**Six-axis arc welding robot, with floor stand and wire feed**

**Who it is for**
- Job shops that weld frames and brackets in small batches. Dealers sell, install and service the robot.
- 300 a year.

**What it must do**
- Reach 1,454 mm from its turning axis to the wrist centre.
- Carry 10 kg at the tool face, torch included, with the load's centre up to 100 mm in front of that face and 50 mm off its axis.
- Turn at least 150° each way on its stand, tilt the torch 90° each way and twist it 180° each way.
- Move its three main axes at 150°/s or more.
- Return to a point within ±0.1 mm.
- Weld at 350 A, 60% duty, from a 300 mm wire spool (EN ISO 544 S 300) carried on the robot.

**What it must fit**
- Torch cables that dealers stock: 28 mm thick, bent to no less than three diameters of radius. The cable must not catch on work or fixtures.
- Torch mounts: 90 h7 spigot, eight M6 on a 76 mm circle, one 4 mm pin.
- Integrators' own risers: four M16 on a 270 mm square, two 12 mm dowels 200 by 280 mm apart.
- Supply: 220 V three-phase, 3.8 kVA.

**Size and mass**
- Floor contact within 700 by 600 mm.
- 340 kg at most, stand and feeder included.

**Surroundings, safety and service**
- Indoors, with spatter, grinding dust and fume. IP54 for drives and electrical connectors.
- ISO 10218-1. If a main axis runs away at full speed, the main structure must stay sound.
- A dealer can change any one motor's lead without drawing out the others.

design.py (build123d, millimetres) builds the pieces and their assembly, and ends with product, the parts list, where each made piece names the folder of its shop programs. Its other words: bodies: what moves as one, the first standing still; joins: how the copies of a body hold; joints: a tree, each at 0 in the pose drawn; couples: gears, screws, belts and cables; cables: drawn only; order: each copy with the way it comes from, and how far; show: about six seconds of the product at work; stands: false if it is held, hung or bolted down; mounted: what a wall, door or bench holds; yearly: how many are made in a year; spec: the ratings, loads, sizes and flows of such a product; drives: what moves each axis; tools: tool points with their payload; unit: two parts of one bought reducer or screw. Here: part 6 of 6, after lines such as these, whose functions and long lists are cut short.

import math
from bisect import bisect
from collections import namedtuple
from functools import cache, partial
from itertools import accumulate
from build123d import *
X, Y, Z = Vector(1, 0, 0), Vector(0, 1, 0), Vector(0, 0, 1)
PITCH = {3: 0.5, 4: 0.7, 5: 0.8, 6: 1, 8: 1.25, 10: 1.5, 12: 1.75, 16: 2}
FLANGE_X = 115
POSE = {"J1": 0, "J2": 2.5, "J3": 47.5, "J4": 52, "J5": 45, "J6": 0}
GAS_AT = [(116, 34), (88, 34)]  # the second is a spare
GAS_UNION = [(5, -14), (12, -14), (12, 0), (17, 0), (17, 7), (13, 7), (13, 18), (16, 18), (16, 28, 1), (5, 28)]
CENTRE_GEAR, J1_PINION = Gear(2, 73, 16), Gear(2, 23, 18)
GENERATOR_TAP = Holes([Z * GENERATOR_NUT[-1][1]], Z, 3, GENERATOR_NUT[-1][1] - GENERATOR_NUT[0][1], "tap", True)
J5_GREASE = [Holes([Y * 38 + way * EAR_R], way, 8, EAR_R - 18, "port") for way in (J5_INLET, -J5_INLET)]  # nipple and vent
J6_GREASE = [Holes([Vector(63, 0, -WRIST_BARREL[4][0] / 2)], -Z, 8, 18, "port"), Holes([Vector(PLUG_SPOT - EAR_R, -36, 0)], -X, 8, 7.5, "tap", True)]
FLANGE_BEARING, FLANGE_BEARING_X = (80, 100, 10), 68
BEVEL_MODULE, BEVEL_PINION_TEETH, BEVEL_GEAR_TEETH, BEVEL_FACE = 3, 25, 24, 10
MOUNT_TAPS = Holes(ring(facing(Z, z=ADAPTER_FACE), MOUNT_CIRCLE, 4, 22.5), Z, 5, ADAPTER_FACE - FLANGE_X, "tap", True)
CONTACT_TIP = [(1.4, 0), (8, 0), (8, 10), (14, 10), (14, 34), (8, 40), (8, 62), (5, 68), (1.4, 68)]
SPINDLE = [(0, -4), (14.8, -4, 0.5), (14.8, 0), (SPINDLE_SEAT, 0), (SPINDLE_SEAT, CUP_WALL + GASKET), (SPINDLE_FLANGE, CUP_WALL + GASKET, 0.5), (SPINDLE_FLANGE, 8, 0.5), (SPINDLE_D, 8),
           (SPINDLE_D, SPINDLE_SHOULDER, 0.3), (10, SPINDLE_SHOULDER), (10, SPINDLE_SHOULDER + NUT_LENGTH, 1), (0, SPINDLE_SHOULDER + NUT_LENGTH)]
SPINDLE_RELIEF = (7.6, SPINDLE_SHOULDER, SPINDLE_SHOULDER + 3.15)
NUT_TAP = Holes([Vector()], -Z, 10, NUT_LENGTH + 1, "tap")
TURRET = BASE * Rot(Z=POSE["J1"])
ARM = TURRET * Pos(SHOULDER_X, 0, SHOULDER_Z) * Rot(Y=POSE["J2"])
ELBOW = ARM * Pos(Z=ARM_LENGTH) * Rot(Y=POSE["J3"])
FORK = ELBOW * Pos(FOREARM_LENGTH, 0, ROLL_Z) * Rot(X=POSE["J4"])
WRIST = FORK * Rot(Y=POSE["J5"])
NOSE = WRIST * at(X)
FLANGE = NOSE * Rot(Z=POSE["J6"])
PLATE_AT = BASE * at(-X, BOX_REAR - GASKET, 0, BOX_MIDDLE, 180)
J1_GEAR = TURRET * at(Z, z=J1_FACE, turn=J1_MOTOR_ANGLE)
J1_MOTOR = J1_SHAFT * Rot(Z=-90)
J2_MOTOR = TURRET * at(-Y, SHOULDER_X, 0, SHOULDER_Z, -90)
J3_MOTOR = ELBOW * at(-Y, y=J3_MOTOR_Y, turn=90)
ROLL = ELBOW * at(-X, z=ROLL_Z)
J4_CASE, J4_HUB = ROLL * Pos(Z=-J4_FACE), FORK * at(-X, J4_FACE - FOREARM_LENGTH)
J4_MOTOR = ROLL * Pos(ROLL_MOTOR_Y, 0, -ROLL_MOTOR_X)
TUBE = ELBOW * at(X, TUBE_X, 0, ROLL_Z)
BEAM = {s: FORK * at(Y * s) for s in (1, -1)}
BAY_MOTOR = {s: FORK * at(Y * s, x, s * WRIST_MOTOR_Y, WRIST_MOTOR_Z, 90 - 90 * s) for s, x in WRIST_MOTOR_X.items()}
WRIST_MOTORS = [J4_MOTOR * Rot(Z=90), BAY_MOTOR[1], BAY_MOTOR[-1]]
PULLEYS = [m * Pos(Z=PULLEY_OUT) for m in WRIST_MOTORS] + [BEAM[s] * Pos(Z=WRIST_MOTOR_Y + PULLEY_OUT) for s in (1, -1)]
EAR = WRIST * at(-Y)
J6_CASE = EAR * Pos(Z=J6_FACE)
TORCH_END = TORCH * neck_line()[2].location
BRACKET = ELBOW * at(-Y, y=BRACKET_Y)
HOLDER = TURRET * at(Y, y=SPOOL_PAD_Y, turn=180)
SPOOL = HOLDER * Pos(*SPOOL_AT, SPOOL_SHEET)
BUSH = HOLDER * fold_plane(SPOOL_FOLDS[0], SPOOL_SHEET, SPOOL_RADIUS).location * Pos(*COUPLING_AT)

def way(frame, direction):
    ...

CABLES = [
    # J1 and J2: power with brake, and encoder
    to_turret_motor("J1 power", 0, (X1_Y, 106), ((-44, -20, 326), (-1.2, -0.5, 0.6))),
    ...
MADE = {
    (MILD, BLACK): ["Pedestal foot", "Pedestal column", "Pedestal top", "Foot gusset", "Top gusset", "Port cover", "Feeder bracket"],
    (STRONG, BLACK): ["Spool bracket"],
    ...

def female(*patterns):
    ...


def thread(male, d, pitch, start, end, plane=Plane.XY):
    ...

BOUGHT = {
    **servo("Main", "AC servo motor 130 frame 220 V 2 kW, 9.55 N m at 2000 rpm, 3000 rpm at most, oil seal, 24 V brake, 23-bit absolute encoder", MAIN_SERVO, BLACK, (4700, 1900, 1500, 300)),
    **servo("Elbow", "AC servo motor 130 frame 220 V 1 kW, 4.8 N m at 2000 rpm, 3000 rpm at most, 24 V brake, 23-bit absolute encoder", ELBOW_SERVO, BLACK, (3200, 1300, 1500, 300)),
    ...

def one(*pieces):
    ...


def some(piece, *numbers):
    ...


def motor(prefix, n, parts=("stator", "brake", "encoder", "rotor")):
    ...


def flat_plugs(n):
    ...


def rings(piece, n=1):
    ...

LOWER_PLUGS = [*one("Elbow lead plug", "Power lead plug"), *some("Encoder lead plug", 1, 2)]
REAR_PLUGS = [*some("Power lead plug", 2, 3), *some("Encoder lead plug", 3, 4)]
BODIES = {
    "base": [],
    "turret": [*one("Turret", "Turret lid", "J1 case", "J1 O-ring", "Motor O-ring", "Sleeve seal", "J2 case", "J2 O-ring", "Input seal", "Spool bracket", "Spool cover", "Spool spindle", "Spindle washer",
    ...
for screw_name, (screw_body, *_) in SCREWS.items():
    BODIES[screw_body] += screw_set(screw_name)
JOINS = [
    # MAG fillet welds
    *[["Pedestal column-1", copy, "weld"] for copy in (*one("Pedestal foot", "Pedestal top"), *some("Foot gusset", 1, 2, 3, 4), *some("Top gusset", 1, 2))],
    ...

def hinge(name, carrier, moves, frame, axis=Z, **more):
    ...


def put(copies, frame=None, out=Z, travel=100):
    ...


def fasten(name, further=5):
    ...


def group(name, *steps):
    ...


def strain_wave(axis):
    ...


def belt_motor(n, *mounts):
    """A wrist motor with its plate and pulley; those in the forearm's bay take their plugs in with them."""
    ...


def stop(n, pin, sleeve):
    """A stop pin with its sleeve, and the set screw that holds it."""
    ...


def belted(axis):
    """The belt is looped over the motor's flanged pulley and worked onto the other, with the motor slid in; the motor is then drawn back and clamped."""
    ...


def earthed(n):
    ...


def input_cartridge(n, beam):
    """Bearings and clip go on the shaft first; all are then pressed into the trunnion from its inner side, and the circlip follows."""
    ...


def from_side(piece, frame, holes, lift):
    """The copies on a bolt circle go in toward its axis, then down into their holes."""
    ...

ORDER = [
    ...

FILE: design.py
    group("elbow", put("Elbow housing-1"), put("Input seal-2", ELBOW, -Y), put("Grease plug-3", ELBOW), put("Grease plug-4", ELBOW, -Z),
          put("@J4 reducer", ELBOW, X, 200), fasten("J4 case screw"), put("Roll pulley-1", ROLL), fasten("Roll pulley screw"),
          put("@J4 motor", ROLL, Z, 140), fasten("J4 plate screw"), put(flat_plugs(1), WRIST_MOTORS[0], X, 15),
          belted("J4"), put("Roll gasket-1", ROLL), put("@roll cover", ROLL), fasten("Roll cover screw"),
          put("@J3 reducer", ELBOW, -Y), fasten("J3 case screw"), put("@J3 motor", ELBOW, Y, 200), fasten("J3 motor screw"), put("Tie plate-1", ELBOW, Y, 150), fasten("Tie plate screw"),
          *stop(4, "Elbow stop pin-1", "Stop buffer-1"), *stop(5, "Elbow stop pin-2", "Stop buffer-2"),
          put("Junction box-1", ELBOW, -Y), fasten("Junction screw"), put("@port", ELBOW, Y), fasten("Port screw"),
          put(LOWER_PLUGS, ELBOW, -Z, 15), put(REAR_PLUGS, ELBOW, -X, 15), *earthed(4), fasten("Elbow earth screw")),
    put("@elbow", ARM, Y, 200), put("Elbow ring-1", ARM, -Y), fasten("J3 hub screw"),
    group("forearm", put("Forearm-1"), put("Root bush-1", FORK, -X), put("Roll sleeve-1", FORK, -X), put(some("Bay grommet", 1, 2), FORK, -Z)),
    put("@forearm", FORK, X, 250), fasten("Root screw"),
    *belt_motor(2, "Fork motor plate-1"), put("@J5 motor", FORK, Y, 140), fasten("J5 plate screw"),
    *belt_motor(3, "Fork motor plate-2"), put("@J6 motor", FORK, -Y, 140), fasten("J6 plate screw"),
    # The wrist's leads are now drawn through the open sleeve and snapped into both bushes
    put("Guide tube-1", FORK, -X, 250), put("Lead bush-1", ROLL), fasten("Lead bush screw"),
    group("flange", put("Flange shaft-1"), put(rings("Flange bearing", 1), NOSE, -Z), put(rings("Flange bearing", 2), NOSE, -Z), put("Flange circlip-1", NOSE, -Z),
          put("Liner seal-1", NOSE), put("Flange bush-1", NOSE), put("Flange dowel-1", NOSE)),
    group("nose", put("Nose cap-1"), put("Flange seal-1", NOSE)),
    *[group(f"J{n + 4} reducer", put(strain_wave(f"J{n + 4}")), put(f"Generator nut-{n}", BEAM[side], -Z, 30)) for n, side in ((1, 1), (2, -1))],
    group("J6 drive", put("Ear cap-1"), put("@J6 reducer", EAR, -Z), fasten("J6 case screw"), put(rings("Support bearing"), EAR), put("Bevel shim-1", EAR, -Z),
          put("Bevel pinion-1", EAR, -Z), fasten("Bevel screw")),
    group("wrist", put("Wrist housing-1"), put("Wrist liner-1", NOSE), put("@flange", NOSE), put("Nose shim-1", NOSE), put("@nose", NOSE), fasten("Nose cap screw"), put("@J6 drive", EAR),
          fasten("Ear cap screw"), put("@J5 reducer", WRIST, Y), fasten("J5 case screw"),
          *[put(copy, WRIST, port.out, 20) for copy, port in zip(["Grease nipple-1", *some("Grease plug", 7, 8), "Sealing plug-3"], J5_GREASE + J6_GREASE)]),
    put("@wrist", FORK, X, 150),
    *input_cartridge(1, BEAM[1]), put("@J5 cartridge", BEAM[1]), fasten("J5 hub screw"), fasten("J5 generator screw"),
    *input_cartridge(2, BEAM[-1]), put("@J6 cartridge", BEAM[-1]), fasten("Trunnion screw"), fasten("J6 generator screw"),
    put("Belt pulley-4", BEAM[1]), put("Pulley set screw-4", BEAM[1], Y), belted("J5"), put("Fork gasket-1", BEAM[1]), put("Left fork cover-1", BEAM[1]), fasten("Left cover screw"),
    put("Belt pulley-5", BEAM[-1]), put("Pulley set screw-5", BEAM[-1], Y), belted("J6"), put("Fork gasket-2", BEAM[-1]), put("Right fork cover-1", BEAM[-1]), fasten("Right cover screw"),
    group("connector plate", put("Connector plate-1"), put(one("Connector housing", "Signal housing"), PLATE_AT), fasten("Connector screw", 40),
          put(one("Welding socket", "Socket insulator"), PLATE_AT), put("Socket insulator-2", PLATE_AT, -Z), put("Welding socket nut-1", PLATE_AT, -Z),
          put("Gas union-1", PLATE_AT), put(["Gas union-2", "Union plug-1"], PLATE_AT), put(some("Gas union nut", 1, 2), PLATE_AT, -Z),
          fasten("Earth screw"), *earthed(1), put("Earth nut-1", PLATE_AT, -Z, 30)),
    put("Plate gasket-1", PLATE_AT), put("@connector plate", PLATE_AT), fasten("Plate screw"),
    group("hatch", put("Battery hatch-1"), put(some("Standoff", 1, 2, 3, 4), PLATE_AT), put("Battery board-1", PLATE_AT, -Z), fasten("Board screw")),
    put("Hatch gasket-1", PLATE_AT), put("@hatch", PLATE_AT), fasten("Hatch screw"), put("Turret lid-1", TURRET, -X), fasten("Lid screw"),
    put("Cable clip-3", TURRET, Z, 20), fasten("Rim clip screw"),
    put("Feeder bracket-1", ELBOW, -X, 200), fasten("Feeder bracket screw"), put("Gas valve-1", ELBOW), fasten("Valve screw"), put("Feeder plug-1", ELBOW, -Y), fasten("Feeder plug screw"),
    fasten("Spare fixing screw"), put("Feeder nut-5", BRACKET, Z, 12), put("Feeder insulator-1", ELBOW),
    put([*one("Feeder body", "Feeder motor", "Feeder outlet", "Feeder inlet", "Feeder tensioner"), *some("Feed roll", 1, 2, 3, 4), *some("Feeder terminal", 1, 2)], ELBOW, Z, 200), fasten("Feeder motor screw"),
    put(some("Insulating bush", 5, 6, 7, 8), ELBOW), put(some("Bush washer", 5, 6, 7, 8), ELBOW), fasten("Feeder screw"),
    {"put": some("Feeder nut", 1, 2, 3, 4), "path": [[11 * v for v in way(ELBOW, -Z)], [40 * v for v in way(ELBOW, -Y)]]},
    group("adapter", put("Torch adapter-1"), put(some("Torch dowel", 1, 2), FLANGE)), put("@adapter", FLANGE), fasten("Adapter screw"),
    put("Torch insulator-1", FLANGE), put(one("Torch mount", "Torch neck", "Gas nozzle", "Contact tip"), FLANGE),
    *from_side("Insulating bush", FLANGE, MOUNT_TAPS, 14), *from_side("Bush washer", FLANGE, MOUNT_TAPS, 5), *from_side("Torch screw", FLANGE, MOUNT_TAPS, 28),
    group("spool bracket", put("Spool bracket-1"), put("Cover pin-1", HOLDER)),
    put("@spool bracket", HOLDER), fasten("Spool bracket screw"), put("Coupling bush-1", BUSH), fasten("Bush screw"), put("Conduit coupling-1", BUSH),
    put("Spool cover-1", SPOOL, Z, 150), put("Cover washer-1", SPOOL, Z, 150), put("Spool spindle-1", SPOOL, Z, 150), put("Spindle washer-1", SPOOL, -Z, 30), fasten("Spindle screw"),
    group("hub", put("Spool hub-1"), put("Spool pin-1", SPOOL)), put("@hub", SPOOL, Z, 150), put("Drag washer-1", SPOOL), put("Drag nut-1", SPOOL),
    put(one("Connector hood", "Signal hood"), PLATE_AT), *[put([f"Connector lock-{n}", f"Signal lock-{n}"], PLATE_AT, out, 40) for n, out in ((1, Y), (2, -Y))],
]

product = {
    "name": "Six-axis arc welding robot",
    "yearly": 300,
    "pieces": {**{name: {"folder": name.lower().replace(" ", "_"), "material": material, "finish": finish} for (material, finish), names in MADE.items() for name in names}, **BOUGHT},
    "bodies": BODIES,
    "joins": JOINS,
    "joints": [
        hinge("J1", "base", "turret", TURRET), hinge("J2", "turret", "arm", ARM, Y), hinge("J3", "arm", "elbow", ELBOW, Y),
        hinge("J4", "elbow", "forearm", J4_HUB, -Z), hinge("J5", "forearm", "wrist", WRIST, Y), hinge("J6", "wrist", "flange", FLANGE * Pos(Z=FLANGE_BEARING_X)),
        *[hinge(name, carrier, name, frame, axis) for name, carrier, frame, axis in (
            ("J1 input", "turret", J1_GEAR, Z), ("J1 rotor", "turret", J1_MOTOR, -Z), ("J2 rotor", "turret", J2_MOTOR, -Z), ("J3 rotor", "elbow", J3_MOTOR, -Z),
            ("J4 input", "elbow", TUBE, Z), ("J4 rotor", "elbow", J4_MOTOR, -Z), ("J5 input", "forearm", PULLEYS[3], Z), ("J5 rotor", "forearm", BAY_MOTOR[1], Z),
            ("J6 pinion", "wrist", J6_CASE, Z), ("J6 input", "forearm", PULLEYS[4], Z), ("J6 rotor", "forearm", BAY_MOTOR[-1], Z))],
        hinge("spool", "turret", "spool", SPOOL, holds_by=["Drag washer-1", "Spool hub-1"]),
    ],
    "couples": [
        *[{"follows": follows, "drive": drive, "ratio": ratio, "between": one(*between), "unit": True} for follows, drive, ratio, between in (
            ("J1 input", "J1", 32.54, ("J1 input hub", "J1 carrier")), ("J2 rotor", "J2", 101, ("J2 input gear", "J2 carrier")), ("J3 rotor", "J3", -105, ("J3 input gear", "J3 carrier")),
            ("J4 input", "J4", -50, ("J4 wave generator", "J4 flexspline")), ("J5 input", "J5", 101, ("J5 wave generator", "J5 circular spline")),
            ("J6 input", "J6 pinion", -50, ("J6 wave generator", "J6 flexspline")))],
        {"follows": "J1 rotor", "drive": "J1 input", "ratio": -CENTRE_GEAR.teeth / J1_PINION.teeth, "between": one("J1 pinion", "Centre gear")},
        {"follows": "J6 pinion", "drive": "J6", "ratio": -BEVEL_GEAR_TEETH / BEVEL_PINION_TEETH, "between": one("Bevel pinion", "Flange shaft")},
        {"follows": "J4 rotor", "drive": "J4 input", "between": ["Belt pulley-1", "Roll pulley-1"], "belt": "J4 belt-1"},
        {"follows": "J5 rotor", "drive": "J5 input", "between": some("Belt pulley", 2, 4), "belt": "J5 belt-1"},
        {"follows": "J6 rotor", "drive": "J6 input", "between": some("Belt pulley", 3, 5), "belt": "J6 belt-1"},
    ],
    # Each rating is the lesser of the reducer's and of the motor's times the ratio at 70 to 80% efficiency; that of J6 is taken after its bevel pair.
    # The seals and grease of J4 take about 1 N m of the 1.9 N m that its belt brings, which leaves 45 N m.
    "drives": [{"joint": joint, "by": motor(prefix, n, ("stator", "rotor")), "rated": rated, "peak": peak, "speed": speed, "brake": True, **({"with": "J5"} if joint == "J6" else {})}
               for joint, prefix, n, rated, peak, speed in (("J1", "Main", 1, 490, 1225, 169), ("J2", "Main", 2, 720, 1960, 169), ("J3", "Elbow", 1, 400, 1029, 169),
                                                            ("J4", "Roll", 1, 33, 92, 301), ("J5", "Wrist", 1, 28, 57, 220), ("J6", "Wrist", 2, 10, 21, 743))],
    "tools": [{"on": "Flange shaft-1", "at": list((FLANGE * Pos(Z=FLANGE_X)).position), "payload_kg": 10}],
    "cables": CABLES,
    "order": ORDER,
    "show": [{"move": dict(zip(POSE, angles)), "seconds": seconds} for angles, seconds in (
        ((-45, -15, -30, -52, 15, 0), 1.2), ((-35, 28, -32, -92, 5, -110), 1), ((0, 14, -14, -52, -2, 0), 1.3), ((35, 28, -32, -12, 5, 110), 1.3),
        ((20, -20, -55, 40, -60, 40), 1), ((0, 0, 0, 0, 0, 0), 1))],
    "stands": False,
    "mounted": ["Pedestal foot-1"],
    # IP 54 holds for drives, belt cases and connectors; the cable ways in base, arm and elbow are open and drain
    "spec": {"grams": 303000, "volts": 220, "watts": 3800, "ip": 54, "mates": [["Base-1", "holes 270"], ["Flange shaft-1", "PCD 76"]],
             # Shielding gas: union, hose, valve, hose, feeder's outlet, torch cable, nozzle. The ways inside these bought units are not drawn
             "flows": [{"of": "argon", "bar": 3, "bore": 4, "in": list((PLATE_AT * Pos(*GAS_AT[0], GAS_UNION[-1][1])).position), "out": list((TORCH_END * Pos(6, 0, CONTACT_TIP[-1][1])).position)}]},
}
product["pieces"]["Spool spindle"]["threads"] = thread(True, 10, PITCH[10], SPINDLE_RELIEF[2], SPINDLE[-1][1])
product["pieces"]["Drag nut"]["threads"] = female(NUT_TAP)
product["pieces"]["Generator nut"]["threads"] = female(GENERATOR_TAP)
